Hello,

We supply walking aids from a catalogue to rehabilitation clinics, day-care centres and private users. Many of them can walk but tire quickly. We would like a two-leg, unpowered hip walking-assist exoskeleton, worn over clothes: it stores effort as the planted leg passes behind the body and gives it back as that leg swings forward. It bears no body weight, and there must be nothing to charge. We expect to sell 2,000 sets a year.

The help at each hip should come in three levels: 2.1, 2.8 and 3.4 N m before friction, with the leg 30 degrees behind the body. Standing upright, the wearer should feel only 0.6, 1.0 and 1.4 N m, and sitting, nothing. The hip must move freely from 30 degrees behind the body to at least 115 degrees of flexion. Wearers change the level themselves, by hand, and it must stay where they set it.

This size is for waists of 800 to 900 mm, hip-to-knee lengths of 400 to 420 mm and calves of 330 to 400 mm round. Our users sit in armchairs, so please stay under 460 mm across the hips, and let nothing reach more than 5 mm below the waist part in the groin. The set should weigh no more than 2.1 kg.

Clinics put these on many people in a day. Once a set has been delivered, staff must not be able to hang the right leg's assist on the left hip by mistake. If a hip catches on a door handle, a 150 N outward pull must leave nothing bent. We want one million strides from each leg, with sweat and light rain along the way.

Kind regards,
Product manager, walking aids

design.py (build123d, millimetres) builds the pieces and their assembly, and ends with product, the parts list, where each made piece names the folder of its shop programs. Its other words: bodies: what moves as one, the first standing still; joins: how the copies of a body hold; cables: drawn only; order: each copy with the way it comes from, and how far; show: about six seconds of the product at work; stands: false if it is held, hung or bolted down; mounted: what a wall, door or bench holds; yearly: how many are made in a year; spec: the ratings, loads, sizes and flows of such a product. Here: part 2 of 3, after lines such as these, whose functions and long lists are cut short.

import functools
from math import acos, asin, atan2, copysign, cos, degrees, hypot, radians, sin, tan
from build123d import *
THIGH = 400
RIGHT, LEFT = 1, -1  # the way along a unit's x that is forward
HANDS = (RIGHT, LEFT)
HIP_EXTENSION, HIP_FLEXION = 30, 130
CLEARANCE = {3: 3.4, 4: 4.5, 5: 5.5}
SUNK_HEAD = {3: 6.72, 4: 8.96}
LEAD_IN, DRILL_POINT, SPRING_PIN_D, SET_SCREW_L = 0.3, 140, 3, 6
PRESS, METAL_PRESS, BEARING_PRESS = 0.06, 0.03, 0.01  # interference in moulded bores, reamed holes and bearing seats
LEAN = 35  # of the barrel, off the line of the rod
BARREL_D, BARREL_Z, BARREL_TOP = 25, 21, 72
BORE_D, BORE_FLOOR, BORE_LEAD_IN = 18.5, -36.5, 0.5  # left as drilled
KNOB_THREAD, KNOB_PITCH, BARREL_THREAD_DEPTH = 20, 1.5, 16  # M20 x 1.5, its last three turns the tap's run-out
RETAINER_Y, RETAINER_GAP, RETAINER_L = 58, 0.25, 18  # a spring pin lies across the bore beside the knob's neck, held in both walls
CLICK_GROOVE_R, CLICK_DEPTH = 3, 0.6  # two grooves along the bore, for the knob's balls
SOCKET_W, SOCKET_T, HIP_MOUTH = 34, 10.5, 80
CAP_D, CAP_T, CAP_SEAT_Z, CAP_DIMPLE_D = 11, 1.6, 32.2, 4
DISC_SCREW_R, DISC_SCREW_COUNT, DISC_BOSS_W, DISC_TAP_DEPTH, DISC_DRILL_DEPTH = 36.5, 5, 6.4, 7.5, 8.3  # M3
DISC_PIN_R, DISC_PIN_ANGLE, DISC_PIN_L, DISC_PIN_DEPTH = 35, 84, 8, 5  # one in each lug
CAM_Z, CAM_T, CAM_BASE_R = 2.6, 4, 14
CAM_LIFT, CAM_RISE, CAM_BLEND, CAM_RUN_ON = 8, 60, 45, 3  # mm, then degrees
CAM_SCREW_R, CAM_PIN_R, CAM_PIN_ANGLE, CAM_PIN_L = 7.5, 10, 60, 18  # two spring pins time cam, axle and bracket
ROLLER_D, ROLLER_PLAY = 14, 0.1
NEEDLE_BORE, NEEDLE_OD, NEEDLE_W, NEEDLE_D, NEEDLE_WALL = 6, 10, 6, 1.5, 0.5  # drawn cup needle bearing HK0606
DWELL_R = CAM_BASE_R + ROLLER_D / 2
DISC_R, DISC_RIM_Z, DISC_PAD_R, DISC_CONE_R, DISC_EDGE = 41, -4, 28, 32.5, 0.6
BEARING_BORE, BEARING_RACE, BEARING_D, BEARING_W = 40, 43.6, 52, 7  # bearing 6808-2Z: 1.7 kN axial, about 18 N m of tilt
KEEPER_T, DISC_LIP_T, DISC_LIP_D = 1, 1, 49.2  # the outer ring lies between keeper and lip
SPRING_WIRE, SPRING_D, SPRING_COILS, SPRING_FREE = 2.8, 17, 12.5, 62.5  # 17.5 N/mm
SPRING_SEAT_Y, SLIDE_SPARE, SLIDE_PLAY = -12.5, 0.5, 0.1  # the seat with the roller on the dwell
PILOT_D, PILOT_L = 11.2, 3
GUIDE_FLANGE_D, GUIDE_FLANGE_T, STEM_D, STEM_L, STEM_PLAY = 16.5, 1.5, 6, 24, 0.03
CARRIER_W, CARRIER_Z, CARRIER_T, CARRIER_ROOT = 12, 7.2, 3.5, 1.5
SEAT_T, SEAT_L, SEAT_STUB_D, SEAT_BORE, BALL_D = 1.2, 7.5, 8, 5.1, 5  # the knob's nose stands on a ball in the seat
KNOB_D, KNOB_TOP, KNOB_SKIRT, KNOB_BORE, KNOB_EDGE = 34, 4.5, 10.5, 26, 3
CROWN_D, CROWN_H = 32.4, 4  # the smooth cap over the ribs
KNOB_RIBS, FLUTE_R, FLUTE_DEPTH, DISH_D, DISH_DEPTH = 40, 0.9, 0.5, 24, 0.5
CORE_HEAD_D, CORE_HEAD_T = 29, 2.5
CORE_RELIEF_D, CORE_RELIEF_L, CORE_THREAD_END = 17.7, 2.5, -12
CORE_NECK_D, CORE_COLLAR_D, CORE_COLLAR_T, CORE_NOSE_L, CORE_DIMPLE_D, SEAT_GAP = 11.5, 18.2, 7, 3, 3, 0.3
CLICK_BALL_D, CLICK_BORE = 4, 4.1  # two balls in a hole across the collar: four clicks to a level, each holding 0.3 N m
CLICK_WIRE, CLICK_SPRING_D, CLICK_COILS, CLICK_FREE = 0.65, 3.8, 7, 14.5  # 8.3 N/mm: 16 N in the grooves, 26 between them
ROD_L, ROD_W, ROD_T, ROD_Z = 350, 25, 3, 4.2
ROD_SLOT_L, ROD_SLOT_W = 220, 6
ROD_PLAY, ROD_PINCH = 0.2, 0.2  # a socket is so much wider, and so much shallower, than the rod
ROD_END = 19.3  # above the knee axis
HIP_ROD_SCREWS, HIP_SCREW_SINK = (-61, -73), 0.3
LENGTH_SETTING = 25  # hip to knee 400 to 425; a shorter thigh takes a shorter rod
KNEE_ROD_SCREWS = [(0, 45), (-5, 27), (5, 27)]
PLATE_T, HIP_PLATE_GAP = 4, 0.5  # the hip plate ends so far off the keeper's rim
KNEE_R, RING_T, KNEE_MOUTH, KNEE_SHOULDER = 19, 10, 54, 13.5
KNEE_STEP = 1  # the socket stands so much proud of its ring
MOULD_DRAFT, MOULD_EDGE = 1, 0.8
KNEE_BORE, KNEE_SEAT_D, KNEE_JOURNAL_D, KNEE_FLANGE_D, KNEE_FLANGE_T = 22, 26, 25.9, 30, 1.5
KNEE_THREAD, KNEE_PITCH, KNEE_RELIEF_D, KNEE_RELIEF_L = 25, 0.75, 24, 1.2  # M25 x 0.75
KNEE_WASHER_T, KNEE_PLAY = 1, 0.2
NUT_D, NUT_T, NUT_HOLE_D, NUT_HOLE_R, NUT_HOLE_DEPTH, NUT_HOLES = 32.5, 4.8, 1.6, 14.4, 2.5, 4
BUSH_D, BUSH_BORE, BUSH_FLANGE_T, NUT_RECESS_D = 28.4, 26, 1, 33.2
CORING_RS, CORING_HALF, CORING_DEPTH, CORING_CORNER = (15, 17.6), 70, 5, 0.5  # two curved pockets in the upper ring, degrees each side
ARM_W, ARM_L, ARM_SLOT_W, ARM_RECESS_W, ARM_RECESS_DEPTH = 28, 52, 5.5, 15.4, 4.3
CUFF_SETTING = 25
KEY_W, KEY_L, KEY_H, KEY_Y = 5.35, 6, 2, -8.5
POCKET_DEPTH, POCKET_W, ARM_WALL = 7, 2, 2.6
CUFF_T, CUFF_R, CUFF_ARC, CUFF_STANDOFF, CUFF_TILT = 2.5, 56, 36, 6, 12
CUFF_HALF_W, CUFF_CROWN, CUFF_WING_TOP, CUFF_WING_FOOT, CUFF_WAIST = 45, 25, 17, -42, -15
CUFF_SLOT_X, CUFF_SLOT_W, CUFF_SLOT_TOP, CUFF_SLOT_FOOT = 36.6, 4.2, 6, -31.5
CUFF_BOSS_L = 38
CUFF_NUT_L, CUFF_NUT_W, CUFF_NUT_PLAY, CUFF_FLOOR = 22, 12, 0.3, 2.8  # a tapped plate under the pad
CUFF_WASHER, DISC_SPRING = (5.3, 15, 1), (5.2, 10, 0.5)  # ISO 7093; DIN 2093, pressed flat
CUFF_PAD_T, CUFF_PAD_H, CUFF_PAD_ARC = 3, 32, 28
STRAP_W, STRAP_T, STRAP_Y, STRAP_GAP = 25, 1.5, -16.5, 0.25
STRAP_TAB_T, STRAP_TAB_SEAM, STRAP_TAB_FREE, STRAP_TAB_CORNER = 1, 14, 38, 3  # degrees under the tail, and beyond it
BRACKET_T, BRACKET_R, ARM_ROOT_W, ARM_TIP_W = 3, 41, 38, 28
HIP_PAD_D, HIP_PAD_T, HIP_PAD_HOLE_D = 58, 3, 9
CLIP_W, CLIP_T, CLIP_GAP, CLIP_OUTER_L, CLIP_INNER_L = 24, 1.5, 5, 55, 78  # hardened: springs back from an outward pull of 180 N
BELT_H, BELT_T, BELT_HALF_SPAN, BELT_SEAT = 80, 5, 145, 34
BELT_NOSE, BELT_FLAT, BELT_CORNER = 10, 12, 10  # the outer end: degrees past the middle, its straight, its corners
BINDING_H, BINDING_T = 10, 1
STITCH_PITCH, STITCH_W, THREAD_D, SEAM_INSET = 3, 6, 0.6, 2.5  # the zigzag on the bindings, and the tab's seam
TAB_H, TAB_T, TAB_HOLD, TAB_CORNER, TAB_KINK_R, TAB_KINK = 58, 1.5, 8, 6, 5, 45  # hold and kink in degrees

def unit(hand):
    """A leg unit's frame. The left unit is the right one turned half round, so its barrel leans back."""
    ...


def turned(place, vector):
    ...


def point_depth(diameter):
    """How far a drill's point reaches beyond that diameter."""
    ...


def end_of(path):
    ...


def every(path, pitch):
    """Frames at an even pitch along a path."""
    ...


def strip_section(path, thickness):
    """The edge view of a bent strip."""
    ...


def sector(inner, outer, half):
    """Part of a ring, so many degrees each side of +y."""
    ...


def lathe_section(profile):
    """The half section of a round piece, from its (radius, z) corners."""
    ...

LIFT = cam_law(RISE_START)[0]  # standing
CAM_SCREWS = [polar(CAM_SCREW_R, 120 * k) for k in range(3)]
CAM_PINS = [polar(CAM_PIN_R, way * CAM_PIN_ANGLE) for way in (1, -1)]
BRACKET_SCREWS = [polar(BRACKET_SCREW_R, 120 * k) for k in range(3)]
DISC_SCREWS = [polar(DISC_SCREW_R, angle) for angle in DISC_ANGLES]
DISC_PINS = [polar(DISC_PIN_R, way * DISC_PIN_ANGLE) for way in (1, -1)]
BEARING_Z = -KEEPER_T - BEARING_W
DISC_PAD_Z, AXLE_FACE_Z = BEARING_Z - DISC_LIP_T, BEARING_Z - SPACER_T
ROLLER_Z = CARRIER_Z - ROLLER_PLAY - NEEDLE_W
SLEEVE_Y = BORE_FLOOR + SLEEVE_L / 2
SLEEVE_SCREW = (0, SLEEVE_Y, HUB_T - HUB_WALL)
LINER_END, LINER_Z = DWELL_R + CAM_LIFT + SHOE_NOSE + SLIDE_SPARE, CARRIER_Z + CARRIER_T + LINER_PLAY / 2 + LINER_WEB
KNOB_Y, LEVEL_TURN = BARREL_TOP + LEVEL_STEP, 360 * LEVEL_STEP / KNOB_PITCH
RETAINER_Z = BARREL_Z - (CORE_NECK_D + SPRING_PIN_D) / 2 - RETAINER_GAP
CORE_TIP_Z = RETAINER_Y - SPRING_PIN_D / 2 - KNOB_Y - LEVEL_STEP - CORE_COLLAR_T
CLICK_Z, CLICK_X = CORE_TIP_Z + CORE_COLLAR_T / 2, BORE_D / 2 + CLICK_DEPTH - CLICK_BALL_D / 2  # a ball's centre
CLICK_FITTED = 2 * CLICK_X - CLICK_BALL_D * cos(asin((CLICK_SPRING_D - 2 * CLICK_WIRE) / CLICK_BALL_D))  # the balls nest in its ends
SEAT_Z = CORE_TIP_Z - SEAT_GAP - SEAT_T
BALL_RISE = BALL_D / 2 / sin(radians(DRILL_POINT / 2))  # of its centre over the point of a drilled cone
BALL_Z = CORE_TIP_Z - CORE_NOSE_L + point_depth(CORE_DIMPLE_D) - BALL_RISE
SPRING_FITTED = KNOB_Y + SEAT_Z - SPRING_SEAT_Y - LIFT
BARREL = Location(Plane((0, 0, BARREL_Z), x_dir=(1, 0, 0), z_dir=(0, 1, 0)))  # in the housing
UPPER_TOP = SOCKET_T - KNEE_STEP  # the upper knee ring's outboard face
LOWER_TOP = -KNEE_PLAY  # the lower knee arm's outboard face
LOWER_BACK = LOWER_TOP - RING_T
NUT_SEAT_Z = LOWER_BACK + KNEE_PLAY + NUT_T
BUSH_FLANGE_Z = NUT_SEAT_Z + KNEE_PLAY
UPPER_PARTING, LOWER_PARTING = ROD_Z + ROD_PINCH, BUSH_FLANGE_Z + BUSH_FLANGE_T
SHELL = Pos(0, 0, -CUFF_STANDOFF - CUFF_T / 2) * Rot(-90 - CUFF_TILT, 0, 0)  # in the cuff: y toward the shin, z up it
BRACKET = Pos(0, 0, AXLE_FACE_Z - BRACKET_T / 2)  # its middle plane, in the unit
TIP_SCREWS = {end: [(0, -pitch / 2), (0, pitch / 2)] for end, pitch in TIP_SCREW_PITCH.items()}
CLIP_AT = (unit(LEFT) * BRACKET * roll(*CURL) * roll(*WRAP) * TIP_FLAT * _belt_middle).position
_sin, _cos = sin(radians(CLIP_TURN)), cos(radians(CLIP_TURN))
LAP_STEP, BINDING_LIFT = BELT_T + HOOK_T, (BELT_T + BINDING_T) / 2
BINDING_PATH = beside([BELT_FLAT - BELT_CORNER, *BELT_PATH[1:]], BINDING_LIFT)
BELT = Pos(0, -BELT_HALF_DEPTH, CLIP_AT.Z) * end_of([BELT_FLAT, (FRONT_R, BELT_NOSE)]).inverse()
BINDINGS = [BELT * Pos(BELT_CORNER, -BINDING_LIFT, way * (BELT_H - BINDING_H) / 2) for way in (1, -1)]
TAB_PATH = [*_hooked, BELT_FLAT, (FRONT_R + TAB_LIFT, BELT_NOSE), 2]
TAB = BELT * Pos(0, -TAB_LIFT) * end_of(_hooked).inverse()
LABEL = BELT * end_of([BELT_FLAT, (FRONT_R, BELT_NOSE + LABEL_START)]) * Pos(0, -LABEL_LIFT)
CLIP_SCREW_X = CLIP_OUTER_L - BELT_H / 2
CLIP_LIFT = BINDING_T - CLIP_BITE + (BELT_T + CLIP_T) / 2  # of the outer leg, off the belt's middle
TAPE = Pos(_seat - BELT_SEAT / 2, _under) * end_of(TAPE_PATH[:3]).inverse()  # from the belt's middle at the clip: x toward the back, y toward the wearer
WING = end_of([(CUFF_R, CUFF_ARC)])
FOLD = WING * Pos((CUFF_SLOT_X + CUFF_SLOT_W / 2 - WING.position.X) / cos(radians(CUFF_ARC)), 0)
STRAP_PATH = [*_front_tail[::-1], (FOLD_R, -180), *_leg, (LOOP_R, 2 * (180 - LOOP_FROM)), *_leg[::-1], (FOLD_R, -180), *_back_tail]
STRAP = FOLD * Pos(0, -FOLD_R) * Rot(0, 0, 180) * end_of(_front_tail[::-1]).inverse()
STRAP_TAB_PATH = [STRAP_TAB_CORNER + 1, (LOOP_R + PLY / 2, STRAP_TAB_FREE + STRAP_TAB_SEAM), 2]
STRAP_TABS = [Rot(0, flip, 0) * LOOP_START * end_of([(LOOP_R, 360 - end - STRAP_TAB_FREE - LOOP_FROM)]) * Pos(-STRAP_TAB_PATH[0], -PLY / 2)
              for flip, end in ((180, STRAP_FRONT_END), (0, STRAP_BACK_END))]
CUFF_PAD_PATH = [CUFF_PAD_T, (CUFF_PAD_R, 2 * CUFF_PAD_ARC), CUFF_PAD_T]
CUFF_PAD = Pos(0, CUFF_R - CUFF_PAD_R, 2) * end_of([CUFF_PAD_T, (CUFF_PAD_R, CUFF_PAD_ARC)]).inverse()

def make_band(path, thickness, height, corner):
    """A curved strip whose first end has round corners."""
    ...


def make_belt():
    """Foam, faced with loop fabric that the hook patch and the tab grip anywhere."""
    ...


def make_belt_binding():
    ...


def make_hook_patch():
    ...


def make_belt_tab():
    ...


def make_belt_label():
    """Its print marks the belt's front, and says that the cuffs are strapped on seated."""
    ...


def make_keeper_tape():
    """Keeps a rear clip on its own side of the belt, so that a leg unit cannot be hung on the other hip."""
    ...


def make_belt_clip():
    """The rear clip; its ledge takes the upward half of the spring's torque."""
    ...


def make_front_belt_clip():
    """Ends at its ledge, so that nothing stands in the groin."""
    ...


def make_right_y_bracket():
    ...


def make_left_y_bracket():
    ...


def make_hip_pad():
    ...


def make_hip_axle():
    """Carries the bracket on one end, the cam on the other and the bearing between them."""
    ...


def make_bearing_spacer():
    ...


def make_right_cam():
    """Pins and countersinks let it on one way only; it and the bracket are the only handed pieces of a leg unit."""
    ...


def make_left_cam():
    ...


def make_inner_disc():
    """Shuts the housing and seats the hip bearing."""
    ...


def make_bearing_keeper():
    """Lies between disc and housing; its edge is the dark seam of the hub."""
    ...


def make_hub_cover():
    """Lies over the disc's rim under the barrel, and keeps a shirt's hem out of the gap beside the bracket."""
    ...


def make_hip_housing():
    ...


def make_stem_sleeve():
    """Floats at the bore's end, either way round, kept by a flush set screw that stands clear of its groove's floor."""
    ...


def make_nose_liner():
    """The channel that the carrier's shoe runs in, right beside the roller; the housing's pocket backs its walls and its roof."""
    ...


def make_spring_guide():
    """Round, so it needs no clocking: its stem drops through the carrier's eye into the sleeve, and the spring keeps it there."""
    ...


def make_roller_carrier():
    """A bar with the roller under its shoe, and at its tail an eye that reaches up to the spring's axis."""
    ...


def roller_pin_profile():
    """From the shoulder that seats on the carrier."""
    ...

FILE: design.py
def make_roller_pin():
    """Hardened and ground: the needles run on it, and its head keeps the roller."""
    with BuildPart() as pin:
        revolve(lathe_section(roller_pin_profile()).faces(), Axis.Z)
    return pin.part


def roller_profile():
    bore, r, c = (NEEDLE_OD - BEARING_PRESS) / 2, ROLLER_D / 2, LEAD_IN
    return [(bore, NEEDLE_W - c), (bore + c, NEEDLE_W), (r - c, NEEDLE_W), (r, NEEDLE_W - c), (r, c), (r - c, 0), (bore, 0)]


def make_roller():
    """A hardened tyre on the needle bearing."""
    with BuildPart() as roller:
        revolve(lathe_section(roller_profile()).faces(), Axis.Z)
    return roller.part


def make_spring():
    return make_ring(SPRING_D - 2 * SPRING_WIRE, SPRING_D, SPRING_FITTED)


def make_click_spring():
    """Presses the knob's two balls into the barrel's grooves."""
    return make_ring(CLICK_SPRING_D - 2 * CLICK_WIRE, CLICK_SPRING_D, CLICK_FITTED)


def seat_profile():
    bore, flange, pilot, stub, point = SEAT_BORE / 2, GUIDE_FLANGE_D / 2, PILOT_D / 2, SEAT_STUB_D / 2, BALL_Z - BALL_RISE - SEAT_Z
    return [(0, point), (bore, point + point_depth(SEAT_BORE)), (bore, SEAT_T - LEAD_IN), (bore + LEAD_IN, SEAT_T), (flange, SEAT_T), (flange, 0),
            (pilot, 0), (pilot, -PILOT_L), (stub, -PILOT_L), (stub, BORE_LEAD_IN - SEAT_L), (stub - BORE_LEAD_IN, -SEAT_L), (0, -SEAT_L)]


def make_spring_seat():
    """Cups a ball under the knob's nose, so that the knob turns without dragging the spring's end."""
    with BuildPart() as seat:
        revolve(lathe_section(seat_profile()).faces(), Axis.Z)
    return seat.part


def core_profile():
    nose, collar, neck, thread, head = BALL_D / 2, CORE_COLLAR_D / 2, CORE_NECK_D / 2, KNOB_THREAD / 2, CORE_HEAD_D / 2
    end, back, lead, c = CORE_TIP_Z - CORE_NOSE_L, CORE_TIP_Z + CORE_COLLAR_T, (KNOB_THREAD - CORE_COLLAR_D) / 2, LEAD_IN
    return [(0, BALL_Z + BALL_RISE), (CORE_DIMPLE_D / 2, end), (nose - c, end), (nose, end + c), (nose, CORE_TIP_Z), (collar - c, CORE_TIP_Z),
            (collar, CORE_TIP_Z + c), (collar, back), (neck, back), (neck, CORE_THREAD_END), (thread - lead, CORE_THREAD_END),
            (thread, CORE_THREAD_END + lead), (thread, -CORE_RELIEF_L), (CORE_RELIEF_D / 2, -CORE_RELIEF_L), (CORE_RELIEF_D / 2, 0),
            (head, 0), (head, CORE_HEAD_T), (0, CORE_HEAD_T)]


def make_knob_core():
    """Threaded plug with a knurled head; its collar carries the click, and meets the retainer at level 1; its head meets the barrel at level 3."""
    with BuildPart() as core:
        revolve(lathe_section(core_profile()).faces(), Axis.Z)
        with Locations(Plane.YZ), Locations((0, CLICK_Z)):
            Hole(CLICK_BORE / 2)
    return core.part


def make_knob_grip():
    """A ribbed band under a smooth, dished crown, moulded over the core's head."""
    high, band = KNOB_SKIRT + KNOB_TOP - CROWN_H, KNOB_TOP - CROWN_H
    lean, flare, taper = (height * tan(radians(MOULD_DRAFT)) for height in (high, KNOB_SKIRT, CROWN_H))
    profile = [(KNOB_BORE / 2 + flare, -KNOB_SKIRT), (KNOB_D / 2, -KNOB_SKIRT), (KNOB_D / 2 - lean, band), (CROWN_D / 2, band), (CROWN_D / 2 - taper, KNOB_TOP),
               (DISH_D / 2, KNOB_TOP), (DISH_D / 2 - 2 * DISH_DEPTH, KNOB_TOP - DISH_DEPTH), (0, KNOB_TOP - DISH_DEPTH),
               (0, CORE_HEAD_T), (CORE_HEAD_D / 2, CORE_HEAD_T), (CORE_HEAD_D / 2, 0), (KNOB_BORE / 2, 0)]
    with BuildPart() as grip:
        revolve(lathe_section(profile).faces(), Axis.Z)
        fillet(grip.edges().filter_by(GeomType.CIRCLE).group_by(Axis.Z)[-1].sort_by(SortBy.RADIUS)[-1], KNOB_EDGE)
        with Locations((0, 0, -KNOB_SKIRT)), PolarLocations(KNOB_D / 2 + FLUTE_R - FLUTE_DEPTH, KNOB_RIBS, start_angle=180 / KNOB_RIBS):
            Cone(FLUTE_R, FLUTE_R + lean, high, align=(Align.CENTER, Align.CENTER, Align.MIN), mode=Mode.SUBTRACT)
    return grip.part


def cap_profile():
    r = CAP_D / 2
    return [(0, CAP_T - point_depth(CAP_DIMPLE_D)), (CAP_DIMPLE_D / 2, CAP_T), (r - 0.6, CAP_T), (r, CAP_T - 0.6), (r, 0), (0, 0)]


def make_centre_cap():
    with BuildPart() as cap:
        revolve(lathe_section(cap_profile()).faces(), Axis.Z)
    return cap.part


# ---------------------------------------------------------------- thigh
@functools.cache
def rod_outline():
    """From the hip axis. The rods of sizes S and L differ only in length."""
    with BuildSketch() as outline:
        with Locations((0, ROD_END - THIGH + ROD_L / 2)):
            RectangleRounded(ROD_W, ROD_L, 2)
        with Locations((0, (KNEE_MOUTH - THIGH - HIP_MOUTH) / 2)):
            SlotOverall(ROD_SLOT_L, ROD_SLOT_W, rotation=90, mode=Mode.SUBTRACT)
        with Locations((0, (sum(HIP_ROD_SCREWS) + LENGTH_SETTING) / 2)):
            SlotOverall(HIP_ROD_SCREWS[0] - HIP_ROD_SCREWS[1] + LENGTH_SETTING + 4.1, CLEARANCE[4], rotation=90, mode=Mode.SUBTRACT)
    return outline.sketch


def make_thigh_rod():
    with BuildPart() as rod:
        extrude(rod_outline(), ROD_T)
        with Locations(*[(x, y - THIGH) for x, y in KNEE_ROD_SCREWS]):
            Hole(CLEARANCE[3] / 2)
    return rod.part


def hip_plate_outline():
    """Its hollow end follows the keeper's rim, and shuts the cam's room without lying over the keeper."""
    with BuildSketch() as outline:
        Rectangle(ROD_W - 0.2, HIP_MOUTH, align=(Align.CENTER, Align.MAX))
        Circle(DISC_R + HIP_PLATE_GAP, mode=Mode.SUBTRACT)
        fillet(outline.vertices(), 1)
    return outline.sketch


def make_hip_clamp_plate():
    with BuildPart() as plate:
        extrude(hip_plate_outline(), PLATE_T)
        with Locations(*[(0, y) for y in HIP_ROD_SCREWS]):
            Hole(4 / 2)  # M4
    return plate.part


def knee_plate_outline():
    with BuildSketch() as outline:
        with Locations((0, (KNEE_SHOULDER + KNEE_MOUTH) / 2)):
            Rectangle(SOCKET_W, KNEE_MOUTH - KNEE_SHOULDER)
        Circle(KNEE_R + 0.4, mode=Mode.SUBTRACT)
        fillet(outline.vertices(), 1.2)
    return outline.sketch


def make_knee_clamp_plate():
    with BuildPart() as plate:
        extrude(knee_plate_outline(), PLATE_T)
        with Locations(*KNEE_ROD_SCREWS):
            Hole(3 / 2)  # M3
    return plate.part


@functools.cache
def upper_arm_room():
    """What the inboard mould half forms: the rod's channel, and the pockets that core the ring."""
    ring = sector(*CORING_RS, CORING_HALF)
    with BuildPart() as pocket:
        with BuildSketch() as outline:
            add(ring)
            fillet(outline.vertices(), CORING_CORNER)
        extrude(amount=CORING_DEPTH, dir=(0, 0, 1))
        draft(pocket.faces().filter_by(Plane.XY, reverse=True), Plane.XY, MOULD_DRAFT)
    with BuildPart() as room:
        with BuildSketch(Plane.XY.offset(UPPER_PARTING)):
            with Locations((0, ROD_END - 0.2)):
                Rectangle(ROD_W + ROD_PLAY + 0.1, KNEE_MOUTH, align=(Align.CENTER, Align.MIN))
        extrude(amount=ROD_T - ROD_PINCH, taper=MOULD_DRAFT)
        with Locations((0, 0, KNEE_WASHER_T)), PolarLocations(0, 2):
            add(pocket.part)
    return room.part


def make_upper_knee_arm():
    inboard, outboard = (KNEE_R - abs(z - UPPER_PARTING) * tan(radians(MOULD_DRAFT)) for z in (KNEE_WASHER_T, UPPER_TOP - MOULD_EDGE))
    ring = [(0, KNEE_WASHER_T), (inboard, KNEE_WASHER_T), (KNEE_R, UPPER_PARTING), (outboard, UPPER_TOP - MOULD_EDGE), (outboard - MOULD_EDGE, UPPER_TOP), (0, UPPER_TOP)]
    with BuildPart() as socket:
        with BuildSketch(Plane.XY.offset(UPPER_PARTING)):
            with Locations((0, (KNEE_SHOULDER + KNEE_MOUTH) / 2)):
                RectangleRounded(SOCKET_W, KNEE_MOUTH - KNEE_SHOULDER, 1.2)
        extrude(amount=SOCKET_T - UPPER_PARTING, taper=MOULD_DRAFT)
        chamfer(socket.faces().sort_by(Axis.Z)[-1].edges(), MOULD_EDGE)
        with Locations((0, 0, UPPER_TOP)):
            Cone(KNEE_R, KNEE_R + KNEE_STEP / 2, KNEE_STEP, align=(Align.CENTER, Align.CENTER, Align.MIN), mode=Mode.SUBTRACT)
    with BuildPart() as arm:
        revolve(lathe_section(ring).faces(), Axis.Z)
        add(socket.part)
        add(upper_arm_room(), mode=Mode.SUBTRACT)
        with Locations((0, 0, UPPER_TOP)):
            CounterBoreHole(KNEE_SEAT_D / 2, KNEE_FLANGE_D / 2 + 0.15, KNEE_FLANGE_T)
        with Locations(*[(x, y, SOCKET_T) for x, y in KNEE_ROD_SCREWS]):
            CounterSinkHole(CLEARANCE[3] / 2, SUNK_HEAD[3] / 2, counter_sink_angle=90)
    return arm.part


# ---------------------------------------------------------------- knee and shin
def knee_axle_profile():
    bore, thread, relief, journal, seat, flange = (d / 2 for d in (KNEE_BORE, KNEE_THREAD, KNEE_RELIEF_D, KNEE_JOURNAL_D, KNEE_SEAT_D + PRESS, KNEE_FLANGE_D))
    end, under, c = NUT_SEAT_Z - NUT_T, UPPER_TOP - KNEE_FLANGE_T, LEAD_IN
    return [(bore, end), (thread - 0.5, end), (thread, end + 0.5), (thread, NUT_SEAT_Z - KNEE_RELIEF_L), (relief, NUT_SEAT_Z - KNEE_RELIEF_L),
            (relief, NUT_SEAT_Z), (journal, NUT_SEAT_Z), (journal, KNEE_WASHER_T), (seat, KNEE_WASHER_T + c), (seat, under), (flange, under),
            (flange, UPPER_TOP - c), (flange - c, UPPER_TOP), (bore + 0.6, UPPER_TOP), (bore, UPPER_TOP - 0.6)]


def make_knee_axle():
    """Hollow pivot, knurled where it is pressed into the upper arm."""
    with BuildPart() as axle:
        revolve(lathe_section(knee_axle_profile()).faces(), Axis.Z)
    return axle.part


def nut_profile():
    r, bore = NUT_D / 2, KNEE_THREAD / 2
    return [(bore, 0), (r - LEAD_IN, 0), (r, LEAD_IN), (r, NUT_T), (bore, NUT_T)]


def make_knee_nut():
    with BuildPart() as nut:
        revolve(lathe_section(nut_profile()).faces(), Axis.Z)
        with BuildSketch():
            with PolarLocations(NUT_HOLE_R, NUT_HOLES):  # for a pin spanner
                Circle(NUT_HOLE_D / 2)
        extrude(amount=NUT_HOLE_DEPTH, mode=Mode.SUBTRACT)
    return nut.part


def bush_profile():
    bore, r, flange, top = BUSH_BORE / 2, (BUSH_D - KNEE_PLAY) / 2, NUT_D / 2, LOWER_TOP - BUSH_FLANGE_Z - KNEE_PLAY
    return [(bore + LEAD_IN, top), (r - LEAD_IN, top), (r, top - LEAD_IN), (r, BUSH_FLANGE_T), (flange, BUSH_FLANGE_T), (flange, 0), (bore, 0), (bore, top - LEAD_IN)]


def make_knee_bush():
    """Floats in the lower arm; the nut keeps it by its flange."""
    with BuildPart() as bush:
        revolve(lathe_section(bush_profile()).faces(), Axis.Z)
    return bush.part


def make_knee_washer():
    """Floats between the two rings."""
    return make_ring(KNEE_SEAT_D + 2 * KNEE_PLAY, 2 * (KNEE_R - KNEE_PLAY), KNEE_WASHER_T)


def arm_slot(width, past=0):
    """The line that the cuff's screw is set along."""
    with BuildSketch() as outline:
        with Locations((0, CUFF_SETTING / 2 - ARM_L - past / 2)):
            SlotCenterToCenter(CUFF_SETTING + past, width, rotation=90)
    return outline.sketch


@functools.cache
def lower_arm_room():
    """What the inboard mould half forms: the nut's recess, the coring and the key's groove."""
    back, inner = Plane.XY.offset(LOWER_BACK), ARM_W - 2 * ARM_WALL
    with BuildPart() as room:
        with BuildSketch(back):
            Circle(NUT_RECESS_D / 2)
        extrude(amount=LOWER_PARTING - LOWER_BACK, taper=MOULD_DRAFT)
        with BuildSketch(back) as coring:
            with Locations((0, -ARM_L / 2)):
                SlotCenterToCenter(ARM_L, inner, rotation=90)
                SlotCenterToCenter(ARM_L, inner - 2 * POCKET_W, rotation=90, mode=Mode.SUBTRACT)
            Rectangle(ARM_SLOT_W + ARM_WALL, 3 * ARM_L, mode=Mode.SUBTRACT)
            Circle(KNEE_R, mode=Mode.SUBTRACT)
            fillet([v for v in coring.vertices() if abs(v.Y + ARM_L) > 1], 0.8)
            Rectangle(ARM_W, 3 * ARM_L, align=(Align.MIN, Align.CENTER), mode=Mode.SUBTRACT)
        mirror(extrude(amount=POCKET_DEPTH, taper=MOULD_DRAFT), Plane.YZ)
        extrude(back * arm_slot(ARM_SLOT_W + 0.1, -KEY_Y + 0.5), KEY_H + 0.3, taper=MOULD_DRAFT)
        with BuildSketch(back):
            with Locations((0, -KNEE_R - 0.5)), GridLocations(ARM_RECESS_W - ARM_WALL, 0, 2, 1):
                Circle(ARM_WALL / 2)
            with Locations((0, POCKET_W / 2 - ARM_L - inner / 2)):
                SlotOverall(1.5 * POCKET_W, POCKET_W)
        extrude(amount=POCKET_DEPTH, taper=MOULD_DRAFT)
    return room.part


@functools.cache
def lower_arm_slot():
    """What the outboard mould half forms: the washer's recess and the screw's slot."""
    top = Plane.XY.offset(LOWER_TOP)
    with BuildPart() as slot:
        extrude(top * arm_slot(ARM_RECESS_W), -ARM_RECESS_DEPTH, taper=MOULD_DRAFT)
        extrude(top * arm_slot(ARM_SLOT_W), -RING_T, taper=MOULD_DRAFT)
    return slot.part


def make_lower_knee_arm():
    """The same on both legs: it has no stop, and follows the wearer's knee as far as that bends."""
    with BuildSketch(Plane.XY.offset(LOWER_PARTING)) as outline:
        Circle(KNEE_R)
        with Locations((0, -ARM_L / 2)):
            SlotCenterToCenter(ARM_L, ARM_W, rotation=90)
        fillet([v for v in outline.vertices() if -KNEE_R < v.Y < -1], 4)
    with BuildPart() as arm:
        extrude(outline.sketch, LOWER_TOP - LOWER_PARTING, taper=MOULD_DRAFT)
        extrude(outline.sketch, LOWER_BACK - LOWER_PARTING, taper=MOULD_DRAFT)
        chamfer(arm.faces().sort_by(Axis.Z)[-1].edges(), MOULD_EDGE / 2)
        add([lower_arm_room(), lower_arm_slot()], mode=Mode.SUBTRACT)
        Hole(BUSH_D / 2)
    return arm.part


@functools.cache
def shin_side(offset):
    """All that lies on the shin's side of a face so far outboard of the cuff's middle."""
    wing = [(WING * Pos(along, -offset)).position for along in (0, CUFF_HALF_W)]
    with BuildPart() as room:
        with BuildSketch(Plane(SHELL)):
            with BuildLine():
                ThreePointArc((-wing[0].X, wing[0].Y), (0, -offset), wing[0])
                Polyline(wing[0], wing[1], (wing[1].X, 2 * CUFF_R), (-wing[1].X, 2 * CUFF_R), (-wing[1].X, wing[1].Y), (-wing[0].X, wing[0].Y))
            make_face()
        extrude(amount=2 * CUFF_HALF_W, both=True)
    return room.part


def cuff_nut_outline(play=0):
    with BuildSketch() as outline:
        RectangleRounded(CUFF_NUT_L + play, CUFF_NUT_W + play, CUFF_NUT_W / 4)
    return outline.sketch


def make_cuff_nut():
    """Lies in the cuff from the shin's side, so that the screw squeezes arm and cuff between two steel faces."""
    with BuildPart() as nut:
        extrude(cuff_nut_outline(), PLATE_T)
        Hole(5 / 2)  # M5
    return nut.part


@functools.cache
def cuff_room():
    """What the mould's shin side forms under the pad: the nut's pocket, and a coring beside it."""
    with BuildPart() as room:
        with BuildSketch(Plane.XY.offset(-CUFF_FLOOR)):
            add(cuff_nut_outline(CUFF_NUT_PLAY))
            with Locations((0, -(ARM_W + CUFF_NUT_W) / 4)):
                SlotOverall(CUFF_NUT_W, ARM_WALL)
        extrude(amount=-CUFF_R / 4, taper=-MOULD_DRAFT)
    return room.part


def make_shin_cuff():
    """A butterfly shell on a cored boss, with a key that runs in the arm's slot."""
    deep = CUFF_R / 2 + CUFF_STANDOFF
    half = [(CUFF_HALF_W, CUFF_WING_FOOT), (CUFF_HALF_W, CUFF_WING_TOP)]
    with BuildPart() as shell:
        with BuildSketch(Plane.XY.offset(-deep)) as outline:
            Polygon((0, CUFF_WAIST), *half, (0, CUFF_CROWN), *[(-x, y) for x, y in half[::-1]], align=None)
            for height, radius in ((CUFF_WAIST, 30), (CUFF_WING_FOOT, 8), (CUFF_WING_TOP, 17), (CUFF_CROWN, 60)):
                fillet([v for v in outline.vertices() if abs(v.Y - height) < 1e-6], radius)
        extrude(amount=deep, taper=MOULD_DRAFT)
        add(shin_side(CUFF_T / 2), mode=Mode.INTERSECT)
        with BuildSketch(Plane.XY.offset(-deep)):
            with Locations(*[(x, (CUFF_SLOT_TOP + CUFF_SLOT_FOOT) / 2) for x in (-CUFF_SLOT_X, CUFF_SLOT_X)]):
                SlotOverall(CUFF_SLOT_TOP - CUFF_SLOT_FOOT, CUFF_SLOT_W - 0.4, rotation=90)  # for 25 mm webbing
        extrude(amount=deep, taper=-MOULD_DRAFT, mode=Mode.SUBTRACT)
    with BuildPart() as boss:
        with BuildSketch(Plane.XY.offset(-deep / 2)):
            with Locations((0, (CUFF_BOSS_L - ARM_W) / 2)):
                SlotOverall(CUFF_BOSS_L, ARM_W, rotation=90)
        extrude(amount=deep / 2, taper=MOULD_DRAFT)
        with BuildSketch() as coring:
            with Locations((0, (CUFF_BOSS_L - ARM_W) / 2)):
                SlotOverall(CUFF_BOSS_L - 2 * ARM_WALL, ARM_W - 2 * ARM_WALL, rotation=90)
            with Locations((0, CUFF_NUT_W / 2 + ARM_WALL)):
                Rectangle(ARM_W, ARM_W, align=(Align.CENTER, Align.MAX), mode=Mode.SUBTRACT)
            Rectangle(CUFF_T, CUFF_BOSS_L, align=(Align.CENTER, Align.MIN), mode=Mode.SUBTRACT)
            fillet([v for v in coring.vertices() if abs(v.X) < CUFF_T or v.Y < CUFF_NUT_W / 2 + ARM_WALL + 0.1], 1)
        extrude(amount=-deep / 2, taper=MOULD_DRAFT, mode=Mode.SUBTRACT)
    with BuildPart() as cuff:
        add([shell.part, boss.part])
        with BuildSketch():
            with Locations((0, KEY_Y)):
                SlotOverall(KEY_L, KEY_W, rotation=90)
        extrude(amount=KEY_H, taper=MOULD_DRAFT)
        add(shin_side(-CUFF_T / 2), mode=Mode.SUBTRACT)
        add(cuff_room(), mode=Mode.SUBTRACT)
        Hole(CLEARANCE[5] / 2)
    return cuff.part


def make_cuff_pad():
    with BuildPart() as pad:
        extrude(strip_section(CUFF_PAD_PATH, CUFF_PAD_T), CUFF_PAD_H / 2, both=True)
    return pad.part


def make_shin_strap():
    """Webbing with a loop face."""
    with BuildPart() as strap:
        extrude(strip_section(STRAP_PATH, STRAP_T), STRAP_W / 2, both=True)
    return strap.part


def make_strap_tab():
    """Hook tape, sewn under a tail's end with its hooks toward the strap."""
    return make_band(STRAP_TAB_PATH, STRAP_TAB_T, STRAP_W, STRAP_TAB_CORNER)


# ---------------------------------------------------------------- bought parts
def make_sunk_screw(size, length):
    """ISO 10642."""
    head, r = SUNK_HEAD[size] / 2, size / 2
    with BuildPart() as screw:
        revolve(lathe_section([(0, 0), (head, 0), (r, r - head), (r, 0.3 - length), (r - 0.3, -length), (0, -length)]).faces(), Axis.Z)
        with BuildSketch():
            RegularPolygon({3: 2, 4: 2.5}[size] / 2, 6, major_radius=False)
        extrude(amount=-0.4 * size, mode=Mode.SUBTRACT)
    return screw.part


def make_button_screw(size, length):
    """ISO 7380."""
    head, high, r = 0.95 * size, 0.55 * size, size / 2
    with BuildPart() as screw:
        with BuildSketch(Plane.XZ):
            with BuildLine():
                Polyline((0.4 * size, high), (0, high), (0, -length), (r - 0.4, -length), (r, 0.4 - length), (r, 0), (head, 0), (head, 0.15 * high))
                RadiusArc((head, 0.15 * high), (0.4 * size, high), -size)
            make_face()
        revolve(axis=Axis.Z)
        with BuildSketch(Plane.XY.offset(high)):
            RegularPolygon({4: 2.5, 5: 3}[size] / 2, 6, major_radius=False)
        extrude(amount=-0.6 * high, mode=Mode.SUBTRACT)
    return screw.part


def make_ring(bore, outside, width):
    with BuildPart() as ring:
        with BuildSketch():
            Circle(outside / 2)
            Circle(bore / 2, mode=Mode.SUBTRACT)
        extrude(amount=width)
    return ring.part


def make_outer_ring(race, outside, width):
    """A ball bearing's outer ring, with its shields set back."""
    r, lip = outside / 2, outside / 2 - (outside - race) / 4
    profile = [(race / 2 + 0.1, 0.3), (lip, 0.3), (lip, 0), (r, 0), (r, width), (lip, width), (lip, width - 0.3), (race / 2 + 0.1, width - 0.3)]
    with BuildPart() as ring:
        revolve(lathe_section(profile).faces(), Axis.Z)
    return ring.part


def make_needle_cup():
    with BuildPart() as cup:
        Cylinder(NEEDLE_OD / 2, NEEDLE_W, align=(Align.CENTER, Align.CENTER, Align.MIN))
        fillet(cup.edges().filter_by(GeomType.CIRCLE), 0.8 * NEEDLE_WALL)
        with Locations((0, 0, NEEDLE_W / 2)):
            Cylinder(NEEDLE_OD / 2 - NEEDLE_WALL, NEEDLE_W - 2 * NEEDLE_WALL, mode=Mode.SUBTRACT)
            Cylinder(NEEDLE_BORE / 2 + 0.2 * NEEDLE_D, NEEDLE_W, mode=Mode.SUBTRACT)
    return cup.part

def make_needles():
    """Twelve needles in their cage."""
    middle, room = (NEEDLE_BORE + NEEDLE_D) / 2, NEEDLE_W - 2 * NEEDLE_WALL
    with BuildPart() as needles:
        with Locations((0, 0, NEEDLE_W / 2)):
            Cylinder(middle + 0.25 * NEEDLE_D, room - 0.2)
            Cylinder(middle - 0.2 * NEEDLE_D, room, mode=Mode.SUBTRACT)
            with PolarLocations(middle, 12):
                Cylinder(NEEDLE_D / 2 - 0.01, room - 0.8 * NEEDLE_D)
    return needles.part


def make_spring_pin(length):
    """ISO 8752, as driven in."""
    wall = SPRING_PIN_D / 5
    with BuildPart() as pin:
        Cylinder(SPRING_PIN_D / 2, length, align=(Align.CENTER, Align.CENTER, Align.MAX))
        chamfer(pin.edges().filter_by(GeomType.CIRCLE), wall / 2)
        Hole(SPRING_PIN_D / 2 - wall)
        Box(0.6 * wall, SPRING_PIN_D, length, align=(Align.CENTER, Align.MAX, Align.MAX), mode=Mode.SUBTRACT)
    return pin.part


def make_set_screw():
    """ISO 4026 M4."""
    with BuildPart() as screw:
        Cylinder(4 / 2, SET_SCREW_L, align=(Align.CENTER, Align.CENTER, Align.MAX))
        chamfer(screw.edges().sort_by(Axis.Z)[0], 0.5)
        with BuildSketch():
            RegularPolygon(2 / 2, 6, major_radius=False)
        extrude(amount=-2.3, mode=Mode.SUBTRACT)
    return screw.part


def make_ball(diameter):
    with BuildPart() as ball:
        Sphere(diameter / 2)
    return ball.part


# ---------------------------------------------------------------- assembly
INBOARD = Rot(180, 0, 0)  # a screw that is driven from the body's side


def housing_at(hand):
    return unit(hand) * Rot(0, 0, -LEAN)


def barrel_at(hand, along):
    return housing_at(hand) * BARREL * Pos(0, 0, along)


def click_at(hand, across):
    """A place along the hole through the knob's collar, with z along that hole."""
    return housing_at(hand) * Pos(across, KNOB_Y + CLICK_Z, BARREL_Z) * Rot(0, 90, 0)


def carrier_at(hand):
    return housing_at(hand) * Pos(0, DWELL_R + LIFT)


def knee_at(hand):
    return unit(hand) * Pos(0, -THIGH)


def cuff_at(hand):
    return knee_at(hand) * Pos(0, -ARM_L, LOWER_BACK)


def strap_at(hand):
    """The strap's short tail lies in front."""
    return cuff_at(hand) * SHELL * Pos(0, 0, STRAP_Y + STRAP_SINK) * Rot(0, 90 - 90 * hand, 0)


def clip_at(hand, end):
    """A clip's outer leg, at the front (end = -1) or the back (1)."""
    middle = Pos(-hand * CLIP_AT.X, end * CLIP_AT.Y, CLIP_AT.Z)
    facing = Vector(-hand * _sin, end * _cos, 0)
    leg = Location(Plane((0, 0, 0), x_dir=(0, 0, 1), z_dir=facing.cross(Vector(0, 0, 1))))
    return middle * leg * Pos(-CLIP_SCREW_X, -CLIP_LIFT)


def tape_at(hand):
    return clip_at(hand, 1) * Pos(CLIP_SCREW_X, CLIP_LIFT) * Rot(0, -90 * hand, 0) * TAPE


def tip_screws(hand):
    """Where the screws' heads lie on the bracket's tips."""
    return [clip_at(hand, end) * Pos(CLIP_SCREW_X + y, -CLIP_T / 2 - BRACKET_T) * Rot(90, 0, 0) for end in (-1, 1) for _, y in TIP_SCREWS[end]]


STRAP_SINK = FOLD.position.Y * tan(radians(CUFF_TILT))  # the slots lie deeper than the shell's crown

if __name__ == "__main__":
    belt, binding, hook_patch, belt_tab = make_belt(), make_belt_binding(), make_hook_patch(), make_belt_tab()
    belt_label, right_bracket, left_bracket = make_belt_label(), make_right_y_bracket(), make_left_y_bracket()
    clip, front_clip, tape = make_belt_clip(), make_front_belt_clip(), make_keeper_tape()
    hip_pad, axle, right_cam, left_cam = make_hip_pad(), make_hip_axle(), make_right_cam(), make_left_cam()
    housing, disc, keeper, spacer = make_hip_housing(), make_inner_disc(), make_bearing_keeper(), make_bearing_spacer()
    sleeve, liner, guide, carrier = make_stem_sleeve(), make_nose_liner(), make_spring_guide(), make_roller_carrier()
    roller, roller_pin, spring, seat = make_roller(), make_roller_pin(), make_spring(), make_spring_seat()
    core, grip, cap, rod = make_knob_core(), make_knob_grip(), make_centre_cap(), make_thigh_rod()
    hip_plate, knee_plate, upper_arm = make_hip_clamp_plate(), make_knee_clamp_plate(), make_upper_knee_arm()
    lower_arm, cover, click_spring, click_ball = make_lower_knee_arm(), make_hub_cover(), make_click_spring(), make_ball(CLICK_BALL_D)
    knee_axle, nut, bush, knee_washer = make_knee_axle(), make_knee_nut(), make_knee_bush(), make_knee_washer()
    cuff, cuff_nut, cuff_pad, strap, strap_tab = make_shin_cuff(), make_cuff_nut(), make_cuff_pad(), make_shin_strap(), make_strap_tab()
    bearing_inner, bearing_outer = make_ring(BEARING_BORE, BEARING_RACE, BEARING_W), make_outer_ring(BEARING_RACE, BEARING_D, BEARING_W)
    needle_cup, needles, ball, set_screw = make_needle_cup(), make_needles(), make_ball(BALL_D), make_set_screw()
    sunk_m4x10, sunk_m3x10 = make_sunk_screw(4, 10), make_sunk_screw(3, 10)
    button_m4x6, button_m4x10, button_m5x14 = make_button_screw(4, 6), make_button_screw(4, 10), make_button_screw(5, 14)
    cam_pin, disc_pin, retainer = make_spring_pin(CAM_PIN_L), make_spring_pin(DISC_PIN_L), make_spring_pin(RETAINER_L)
    cuff_washer, disc_spring = make_ring(*CUFF_WASHER), make_ring(*DISC_SPRING)
    bracket_back, washer_z = AXLE_FACE_Z - BRACKET_T, RING_T - ARM_RECESS_DEPTH

    assembly = Compound(children=[
        BELT * belt,  # Belt-1
        *[at * binding for at in BINDINGS],  # Belt binding
        BELT * Pos(0, LAP_STEP / 2) * hook_patch,  # Hook patch-1
        TAB * belt_tab,  # Belt tab-1
        LABEL * belt_label,  # Belt label-1
        *[clip_at(h, 1) * clip for h in HANDS],  # Belt clip
        *[clip_at(h, -1) * front_clip for h in HANDS],  # Front belt clip
        *[tape_at(h) * tape for h in HANDS],  # Keeper tape
        *[at * button_m4x6 for h in HANDS for at in tip_screws(h)],  # Clip screw
        unit(RIGHT) * BRACKET * right_bracket,  # Right Y bracket-1
        unit(LEFT) * BRACKET * left_bracket,  # Left Y bracket-1
        *[housing_at(h) * Pos(x, y, bracket_back) * INBOARD * button_m4x10 for h in HANDS for x, y in BRACKET_SCREWS],  # Bracket screw
        *[unit(h) * Pos(0, 0, bracket_back - HIP_PAD_T) * hip_pad for h in HANDS],  # Hip pad
        *[housing_at(h) * axle for h in HANDS],  # Hip axle
        housing_at(RIGHT) * Pos(0, 0, CAM_Z) * right_cam,  # Right cam-1
        housing_at(LEFT) * Pos(0, 0, CAM_Z) * left_cam,  # Left cam-1
        *[housing_at(h) * Pos(x, y, CAM_Z + CAM_T) * sunk_m4x10 for h in HANDS for x, y in CAM_SCREWS],  # Cam screw
        *[housing_at(h) * Pos(x, y, (CAM_Z + CAM_T + bracket_back + CAM_PIN_L) / 2) * cam_pin for h in HANDS for x, y in CAM_PINS],  # Cam pin
        *[unit(h) * Pos(0, 0, AXLE_FACE_Z) * spacer for h in HANDS],  # Bearing spacer
        *[unit(h) * Pos(0, 0, BEARING_Z) * bearing_inner for h in HANDS],  # Hip bearing inner
        *[unit(h) * Pos(0, 0, BEARING_Z) * bearing_outer for h in HANDS],  # Hip bearing outer
        *[housing_at(h) * disc for h in HANDS],  # Inner disc
        *[housing_at(h) * Pos(0, 0, -KEEPER_T) * keeper for h in HANDS],  # Bearing keeper
        *[housing_at(h) * Pos(x, y, DISC_RIM_Z) * INBOARD * sunk_m3x10 for h in HANDS for x, y in DISC_SCREWS],  # Disc screw
        *[housing_at(h) * Pos(x, y, DISC_RIM_Z + DISC_PIN_L) * disc_pin for h in HANDS for x, y in DISC_PINS],  # Disc pin
        *[housing_at(h) * housing for h in HANDS],  # Hip housing
        *[housing_at(h) * cover for h in HANDS],  # Hub cover
        *[housing_at(h) * Pos(0, 0, CAP_SEAT_Z) * cap for h in HANDS],  # Centre cap
        *[barrel_at(h, SLEEVE_Y) * sleeve for h in HANDS],  # Stem sleeve
        *[housing_at(h) * Pos(SLEEVE_SCREW) * INBOARD * set_screw for h in HANDS],  # Sleeve screw
        *[housing_at(h) * Pos(0, 0, LINER_Z) * liner for h in HANDS],  # Nose liner
        *[barrel_at(h, SPRING_SEAT_Y + LIFT) * guide for h in HANDS],  # Spring guide
        *[carrier_at(h) * carrier for h in HANDS],  # Roller carrier
        *[carrier_at(h) * Pos(0, 0, CARRIER_Z) * roller_pin for h in HANDS],  # Roller pin
        *[carrier_at(h) * Pos(0, 0, ROLLER_Z) * needles for h in HANDS],  # Roller needles
        *[carrier_at(h) * Pos(0, 0, ROLLER_Z) * needle_cup for h in HANDS],  # Roller cup
        *[carrier_at(h) * Pos(0, 0, ROLLER_Z) * roller for h in HANDS],  # Roller
        *[barrel_at(h, SPRING_SEAT_Y + LIFT) * spring for h in HANDS],  # Spring
        *[barrel_at(h, KNOB_Y + SEAT_Z) * seat for h in HANDS],  # Spring seat
        *[barrel_at(h, KNOB_Y + BALL_Z) * ball for h in HANDS],  # Seat ball
        *[barrel_at(h, KNOB_Y) * core for h in HANDS],  # Knob core
        *[barrel_at(h, KNOB_Y) * grip for h in HANDS],  # Knob grip
        *[click_at(h, -CLICK_FITTED / 2) * click_spring for h in HANDS],  # Click spring
        *[click_at(h, way * CLICK_X) * click_ball for h in HANDS for way in (1, -1)],  # Click ball
        *[housing_at(h) * Pos(RETAINER_L / 2, RETAINER_Y, RETAINER_Z) * Rot(0, 90, 0) * retainer for h in HANDS],  # Knob retainer
        *[unit(h) * Pos(0, 0, ROD_Z) * rod for h in HANDS],  # Thigh rod
        *[unit(h) * Pos(0, 0, ROD_Z - PLATE_T) * hip_plate for h in HANDS],  # Hip clamp plate
        *[unit(h) * Pos(0, y, SOCKET_T - HIP_SCREW_SINK) * sunk_m4x10 for h in HANDS for y in HIP_ROD_SCREWS],  # Hip rod screw
        *[knee_at(h) * upper_arm for h in HANDS],  # Upper knee arm
        *[knee_at(h) * Pos(0, 0, ROD_Z - PLATE_T) * knee_plate for h in HANDS],  # Knee clamp plate
        *[knee_at(h) * Pos(x, y, SOCKET_T) * sunk_m3x10 for h in HANDS for x, y in KNEE_ROD_SCREWS],  # Knee rod screw
        *[knee_at(h) * knee_axle for h in HANDS],  # Knee axle
        *[knee_at(h) * knee_washer for h in HANDS],  # Knee washer
        *[knee_at(h) * Pos(0, 0, NUT_SEAT_Z - NUT_T) * nut for h in HANDS],  # Knee nut
        *[knee_at(h) * lower_arm for h in HANDS],  # Lower knee arm
        *[knee_at(h) * Pos(0, 0, BUSH_FLANGE_Z) * bush for h in HANDS],  # Knee bush
        *[cuff_at(h) * cuff for h in HANDS],  # Shin cuff
        *[cuff_at(h) * Pos(0, 0, -CUFF_FLOOR - PLATE_T) * cuff_nut for h in HANDS],  # Cuff nut
        *[cuff_at(h) * Pos(0, 0, washer_z) * cuff_washer for h in HANDS],  # Cuff washer
        *[cuff_at(h) * Pos(0, 0, washer_z + CUFF_WASHER[2]) * disc_spring for h in HANDS],  # Cuff disc spring
        *[cuff_at(h) * Pos(0, 0, washer_z + CUFF_WASHER[2] + DISC_SPRING[2]) * button_m5x14 for h in HANDS],  # Cuff screw
        *[cuff_at(h) * SHELL * CUFF_PAD * cuff_pad for h in HANDS],  # Cuff pad
        *[strap_at(h) * STRAP * strap for h in HANDS],  # Shin strap
        *[strap_at(h) * at * strap_tab for h in HANDS for at in STRAP_TABS],  # Strap tab
    ])


# ---------------------------------------------------------------- product
def made(name, material, finish, **more):
    return {name: {"folder": name.lower().replace(" ", "_"), "material": material, "finish": finish, **more}}


def bought(name, part, **more):
    return {name: {"bought": part, **more}}


def thread(male, size, pitch, start, end):
    return {"threads": [{"male": male, "d": size, "pitch": pitch, "from": start, "to": end}]}


def leg(hand):
    """Bodies, joints, joins and order of assembly of one leg unit."""
    k, side = HANDS.index(hand), "right" if hand == RIGHT else "left"
    one = lambda *names: [f"{name}-{k + 1}" for name in names]
    some = lambda name, count: [f"{name}-{k * count + n + 1}" for n in range(count)]
    at = lambda place: tuple(place.position)
    out, up, lift = (turned(place, way) for place, way in ((unit(hand), (0, 0, 1)), (unit(hand), (0, 1, 0)), (housing_at(hand), (0, 1, 0))))
    put = lambda copies, way, travel: {"put": copies, "from": tuple(way), "travel": travel}
    hip, thigh, shank, knob, guide = (f"{side} {name}" for name in ("hip unit", "thigh", "shank", "knob", "guide"))
    clips, tabs, bearing = one("Front belt clip", "Belt clip"), some("Strap tab", 2), one("Hip bearing outer", "Hip bearing inner")
    tips = [turned(clip_at(hand, end), (0, -1, 0)) for end in (-1, 1)]
    cam, bracket = (f"{side.capitalize()} {name}-1" for name in ("cam", "Y bracket"))
    across = turned(housing_at(hand), (1, 0, 0))
    clicks = [(f"{side} click {n + 1}", ball, way) for n, (ball, way) in enumerate(zip(some("Click ball", 2), (1, -1)))]
    return {
        "bodies": {
            hip: [*one("Hip housing", "Inner disc", "Bearing keeper", "Hip bearing outer", "Centre cap", "Stem sleeve", "Sleeve screw", "Nose liner",
                       "Knob retainer", "Hub cover", "Hip clamp plate"), *some("Disc screw", DISC_SCREW_COUNT), *some("Disc pin", 2), *some("Hip rod screw", 2)],
            guide: one("Spring guide", "Roller carrier", "Roller pin", "Roller needles"),
            f"{side} roller": one("Roller", "Roller cup"),
            knob: one("Knob core", "Knob grip", "Seat ball", "Spring seat", "Spring", "Click spring"),
            **{click: [ball] for click, ball, _ in clicks},
            thigh: [*one("Thigh rod", "Upper knee arm", "Knee clamp plate", "Knee axle", "Knee nut"), *some("Knee rod screw", 3)],
            shank: one("Lower knee arm", "Knee bush", "Knee washer"),
            f"{side} cuff": [*one("Shin cuff", "Cuff nut", "Cuff screw", "Cuff washer", "Cuff disc spring", "Cuff pad", "Shin strap"), *tabs],
        },
        "joins": [
            *([clip, "Belt-1", "rests"] for clip in clips),  # hung on the belt, and pushed along it by hand
            *([pin, *one("Hip axle"), "press"] for pin in some("Cam pin", 2)),
            *([pin, *one("Hip housing"), "press"] for pin in (*some("Disc pin", 2), *one("Knob retainer"))),
            [*one("Keeper tape"), "Belt-1", "sew"],
            [*one("Hip pad"), bracket, "glue"],
            [*one("Knee nut", "Knee axle"), "glue"],  # threadlocker, so that the swinging arm cannot work the nut off its shoulder
            [*one("Shin strap", "Shin cuff"), "tie"],  # wound round the bar of each slot, and hooked on itself
            *([tab, *one("Shin strap"), "sew"] for tab in tabs),  # sewn to the tails, and drawn hooked shut
            *([*one(a, b), how] for a, b, how in (
                ("Centre cap", "Hip housing", "glue"), ("Hub cover", "Inner disc", "glue"),
                ("Hip bearing outer", "Inner disc", "press"), ("Hip bearing inner", "Hip axle", "press"),
                ("Roller pin", "Roller carrier", "press"), ("Roller cup", "Roller", "press"),
                ("Knob grip", "Knob core", "overmould"), ("Knee axle", "Upper knee arm", "press"), ("Cuff pad", "Shin cuff", "glue"))),
        ],
        "joints": [
            {"name": f"{side} hip", "type": "hinge", "on": "waist", "moves": hip, "at": at(unit(hand)), "axis": tuple(out * hand),
             "range": [-HIP_EXTENSION, HIP_FLEXION], "holds_by": "load"},  # the wearer's thigh moves and holds it
            {"name": f"{side} lift", "type": "slide", "on": hip, "moves": guide, "at": at(barrel_at(hand, SPRING_SEAT_Y)), "axis": tuple(lift),
             "range": [-LIFT - SLIDE_SPARE, CAM_LIFT - LIFT + SLIDE_SPARE]},
            {"name": f"{side} roller spin", "type": "hinge", "on": guide, "moves": f"{side} roller", "at": at(carrier_at(hand)), "axis": tuple(out)},
            {"name": f"{side} preload", "type": "screw", "on": hip, "moves": knob, "at": at(barrel_at(hand, KNOB_Y)), "axis": tuple(-lift),
             "pitch": KNOB_PITCH, "range": [-LEVEL_TURN, LEVEL_TURN], "holds_by": [clicks[0][1], *one("Hip housing")]},
            *({"name": click, "type": "slide", "on": knob, "moves": click, "at": at(click_at(hand, way * CLICK_X)), "axis": tuple(across * way),
               "range": [-CLICK_DEPTH - SLIDE_PLAY, 0]} for click, _, way in clicks),
            {"name": f"{side} length", "type": "slide", "on": hip, "moves": thigh, "at": at(unit(hand) * Pos(0, HIP_ROD_SCREWS[0], ROD_Z)), "axis": tuple(-up),
             "range": [0, LENGTH_SETTING], "holds_by": one("Hip clamp plate", "Thigh rod")},
            {"name": f"{side} knee", "type": "hinge", "on": thigh, "moves": shank, "at": at(knee_at(hand)), "axis": tuple(-out * hand),
             "holds_by": "load"},  # a free hinge: the wearer's shin moves, holds and limits it
            {"name": f"{side} cuff height", "type": "slide", "on": shank, "moves": f"{side} cuff", "at": at(cuff_at(hand)), "axis": tuple(up),
             "range": [0, CUFF_SETTING], "holds_by": one("Cuff washer", "Lower knee arm")},
        ],
        "stops": [
            *({"joint": f"{side} hip", "at": end, "between": [*one("Hip housing"), cam]} for end in (-HIP_EXTENSION, HIP_FLEXION)),
            *({"joint": f"{side} preload", "at": way * LEVEL_TURN, "between": one("Knob core", stop)} for way, stop in ((-1, "Knob retainer"), (1, "Hip housing"))),
        ],
        "followers": [{"joint": f"{side} lift", "between": [*one("Roller"), cam], "toward": -1},
                      *({"joint": click, "between": [ball, *one("Hip housing")], "toward": 1} for click, ball, _ in clicks)],
        "springs": [{"copy": one("Spring")[0], "from": [guide, at(barrel_at(hand, SPRING_SEAT_Y + LIFT))],
                     "to": [knob, at(barrel_at(hand, KNOB_Y + SEAT_Z))]},
                    {"copy": one("Click spring")[0],
                     **{end: [click, at(click_at(hand, way * CLICK_FITTED / 2))] for end, (click, _, way) in zip(("to", "from"), clicks)}}],
        # Screws and the knee nut go in with threadlocker, the cuff screw with a nylon patch; cam, slide, balls and knob thread are greased
        "order": [
            # The axle is pressed in with the inner ring backed through the disc's bore, so no force passes the balls
            {"group": f"{side} disc", "steps": [
                {"put": one("Inner disc")}, put(bearing, out, 10), put(one("Bearing keeper"), out, 6), put(one("Hip axle"), out, 16),
                put(some("Cam pin", 2), out, 20), put([cam], out, 8), put(some("Cam screw", 3), out, 14)]},
            {"group": f"{side} roller", "steps": [{"put": one("Roller")}, put(one("Roller cup", "Roller needles"), out, 8)]},
            {"group": f"{side} carrier", "steps": [{"put": one("Roller pin")}, put([f"@{side} roller"], out, 12), put(one("Roller carrier"), out, 6)]},
            # The grip is moulded onto the core, not pushed on
            {"group": f"{side} knob", "steps": [
                {"put": one("Knob core")}, put(one("Knob grip"), lift, 20), put(one("Seat ball"), -lift, 8), put(one("Spring seat"), -lift, 10),
                put(one("Click spring"), across, 18), *(put([ball], across * way, 6) for _, ball, way in clicks)]},
            {"group": f"{side} cuff", "steps": [
                {"put": one("Shin cuff")}, put(one("Cuff nut"), -out, 10), put(one("Cuff pad"), -out, 25),
                {"put": one("Shin strap"), "in_place": "threaded"}, put(tabs, turned(cuff_at(hand) * SHELL, (0, 0, 1)), 30)]},
            {"group": f"{side} knee", "steps": [
                {"put": one("Upper knee arm")}, put(one("Knee axle"), out, 24), put(one("Knee washer"), -out, 14),
                put(one("Lower knee arm"), -out, 16), put(one("Knee bush"), -out, 14), put(one("Knee nut"), -out, 8),
                put(one("Thigh rod"), -out, 20), put(one("Knee clamp plate"), -out, 16), put(some("Knee rod screw", 3), out, 14)]},
            {"group": f"{side} leg", "steps": [
                {"put": one("Hip housing")}, put(one("Stem sleeve"), lift, 112), put(one("Sleeve screw"), -out, 16), put(one("Nose liner"), -out, 14),
                put([f"@{side} carrier"], -out, 28), put(one("Spring guide"), lift, 112), put(some("Disc pin", 2), -out, 8),
                put([f"@{side} disc"], -out, 14), put(some("Disc screw", DISC_SCREW_COUNT), -out, 14),
                put(one("Spring"), lift, 90), put([f"@{side} knob"], lift, 38), put(one("Knob retainer"), across, 24),
                put(one("Centre cap"), out, 5), put(one("Hub cover"), -out, 8),
                put([f"@{side} knee"], -up, 55), put(one("Hip clamp plate"), -up, 45), put(some("Hip rod screw", 2), out, 14),
                put([f"@{side} cuff"], -out, 10), put(one("Cuff washer"), out, 8), put(one("Cuff disc spring"), out, 8), put(one("Cuff screw"), out, 20),
                put(one("Bearing spacer"), -out, 6), put([bracket], -out, 10), put(some("Bracket screw", 3), -out, 12), put(one("Hip pad"), -out, 8)]},
            # Before it goes on the belt, the unit's rod must spring toward the bracket's front tip: that proves cam and bracket to be of the same side
            {"put": clips, "along": "Belt-1"}, {"put": one("Keeper tape"), "in_place": "threaded"}, put([f"@{side} leg"], (-hand, 0, 0), 70),
            *(put(some("Clip screw", 4)[2 * n:2 * n + 2], way, 10) for n, way in enumerate(tips)),
        ],
    }


LEGS = [leg(hand) for hand in HANDS]
BLACK_STEEL, PLASTIC, CLOTH = {"finish": "blackened steel"}, "#1d1d1f plastic", "#121212 fabric"
BEARING_STEEL = {"material": "bearing steel 100Cr6", "finish": "ground steel"}
SPRING_STEEL = {"material": "spring steel", "flexible": True, **BLACK_STEEL}
HIP_BEARING = "thin section ball bearing 6808-2Z, 40 x 52 x 7, shielded, 3.4 kN"
NEEDLE_BEARING = "drawn cup needle bearing HK0606, 6 x 10 x 6, 1.2 kN"
HEEL_STRIKE, TOE_OFF = {"hip": 28, "knee": 5}, {"hip": -28, "knee": 35}
SWING, STANCE = {"hip": 12, "knee": 62}, {"hip": 0, "knee": 5}
STRIDE = [(HEEL_STRIKE, TOE_OFF), (STANCE, SWING), (TOE_OFF, HEEL_STRIKE), (SWING, STANCE)]
STAND, SIT = {"hip": 0, "knee": 0}, {"hip": 90, "knee": 90}


def stitching(points):
    return {"d": THREAD_D, "finish": "#4a4a4c fabric", "through": [["waist", tuple(point.position)] for point in points]}


def zigzag(binding, edge):
    """The thread that sews a binding on, from round the corner of the belt's end; the clips press it into the tape."""
    corner = BELT * Pos(BELT_CORNER, -BELT_T / 2, edge * (BELT_H / 2 - BELT_CORNER))
    points = [corner * Rot(0, -edge * angle, 0) * Pos(0, 0, edge * (BELT_CORNER - BINDING_H / 2 + (-1) ** k * STITCH_W / 2))
              for k, angle in enumerate(range(90, -1, -30))]
    for k, at in enumerate(binding * frame for frame in every(BINDING_PATH, STITCH_PITCH)):
        pressed = hypot(abs(at.position.X) - CLIP_AT.X, abs(at.position.Y) - CLIP_AT.Y) < CLIP_W / 2 + STITCH_PITCH
        points.append(at * Pos(0, pressed * THREAD_D - BINDING_T / 2, edge * (-1) ** k * STITCH_W / 2))
    return stitching(points)


def tab_seam():
    """The straight stitch round the part of the tab that lies on the belt's outer end."""
    frames = [TAB * end_of(TAB_PATH[:-3]) * frame * Pos(0, -TAB_T / 2) for frame in every(TAB_PATH[-3:-1], STITCH_PITCH)]
    half, count = TAB_H / 2 - SEAM_INSET, TAB_H // STITCH_PITCH
    down = [frames[-1] * Pos(0, 0, half - 2 * half * k / count) for k in range(1, count)]
    return stitching([*(frame * Pos(0, 0, half) for frame in frames), *down, *(frame * Pos(0, 0, -half) for frame in frames[::-1])])


def pose(right, left, seconds):
    return {"move": {f"{side} {joint}": value for side, leg in (("right", right), ("left", left)) for joint, value in leg.items()}, "seconds": seconds}


product = {
    "name": "Passive hip walking-assist exoskeleton",
    "yearly": 2000,
    "pieces": {
        **made("Belt", "fabric", CLOTH),  # fabric-faced foam
        **made("Belt binding", "fabric", "#232323 fabric"),
        **made("Hook patch", "fabric", CLOTH),
        **made("Belt tab", "fabric", CLOTH),
        **made("Belt label", "fabric", "#e8e8e6 fabric"),  # printed; drawn blank
        **made("Belt clip", "steel C45", "black paint"),  # C67S spring strip, formed soft, then hardened and tempered
        **made("Front belt clip", "steel C45", "black paint"),
        **made("Keeper tape", "fabric", CLOTH),
        **made("Right Y bracket", "aluminium 7075-T6", "black anodised"),
        **made("Left Y bracket", "aluminium 7075-T6", "black anodised"),
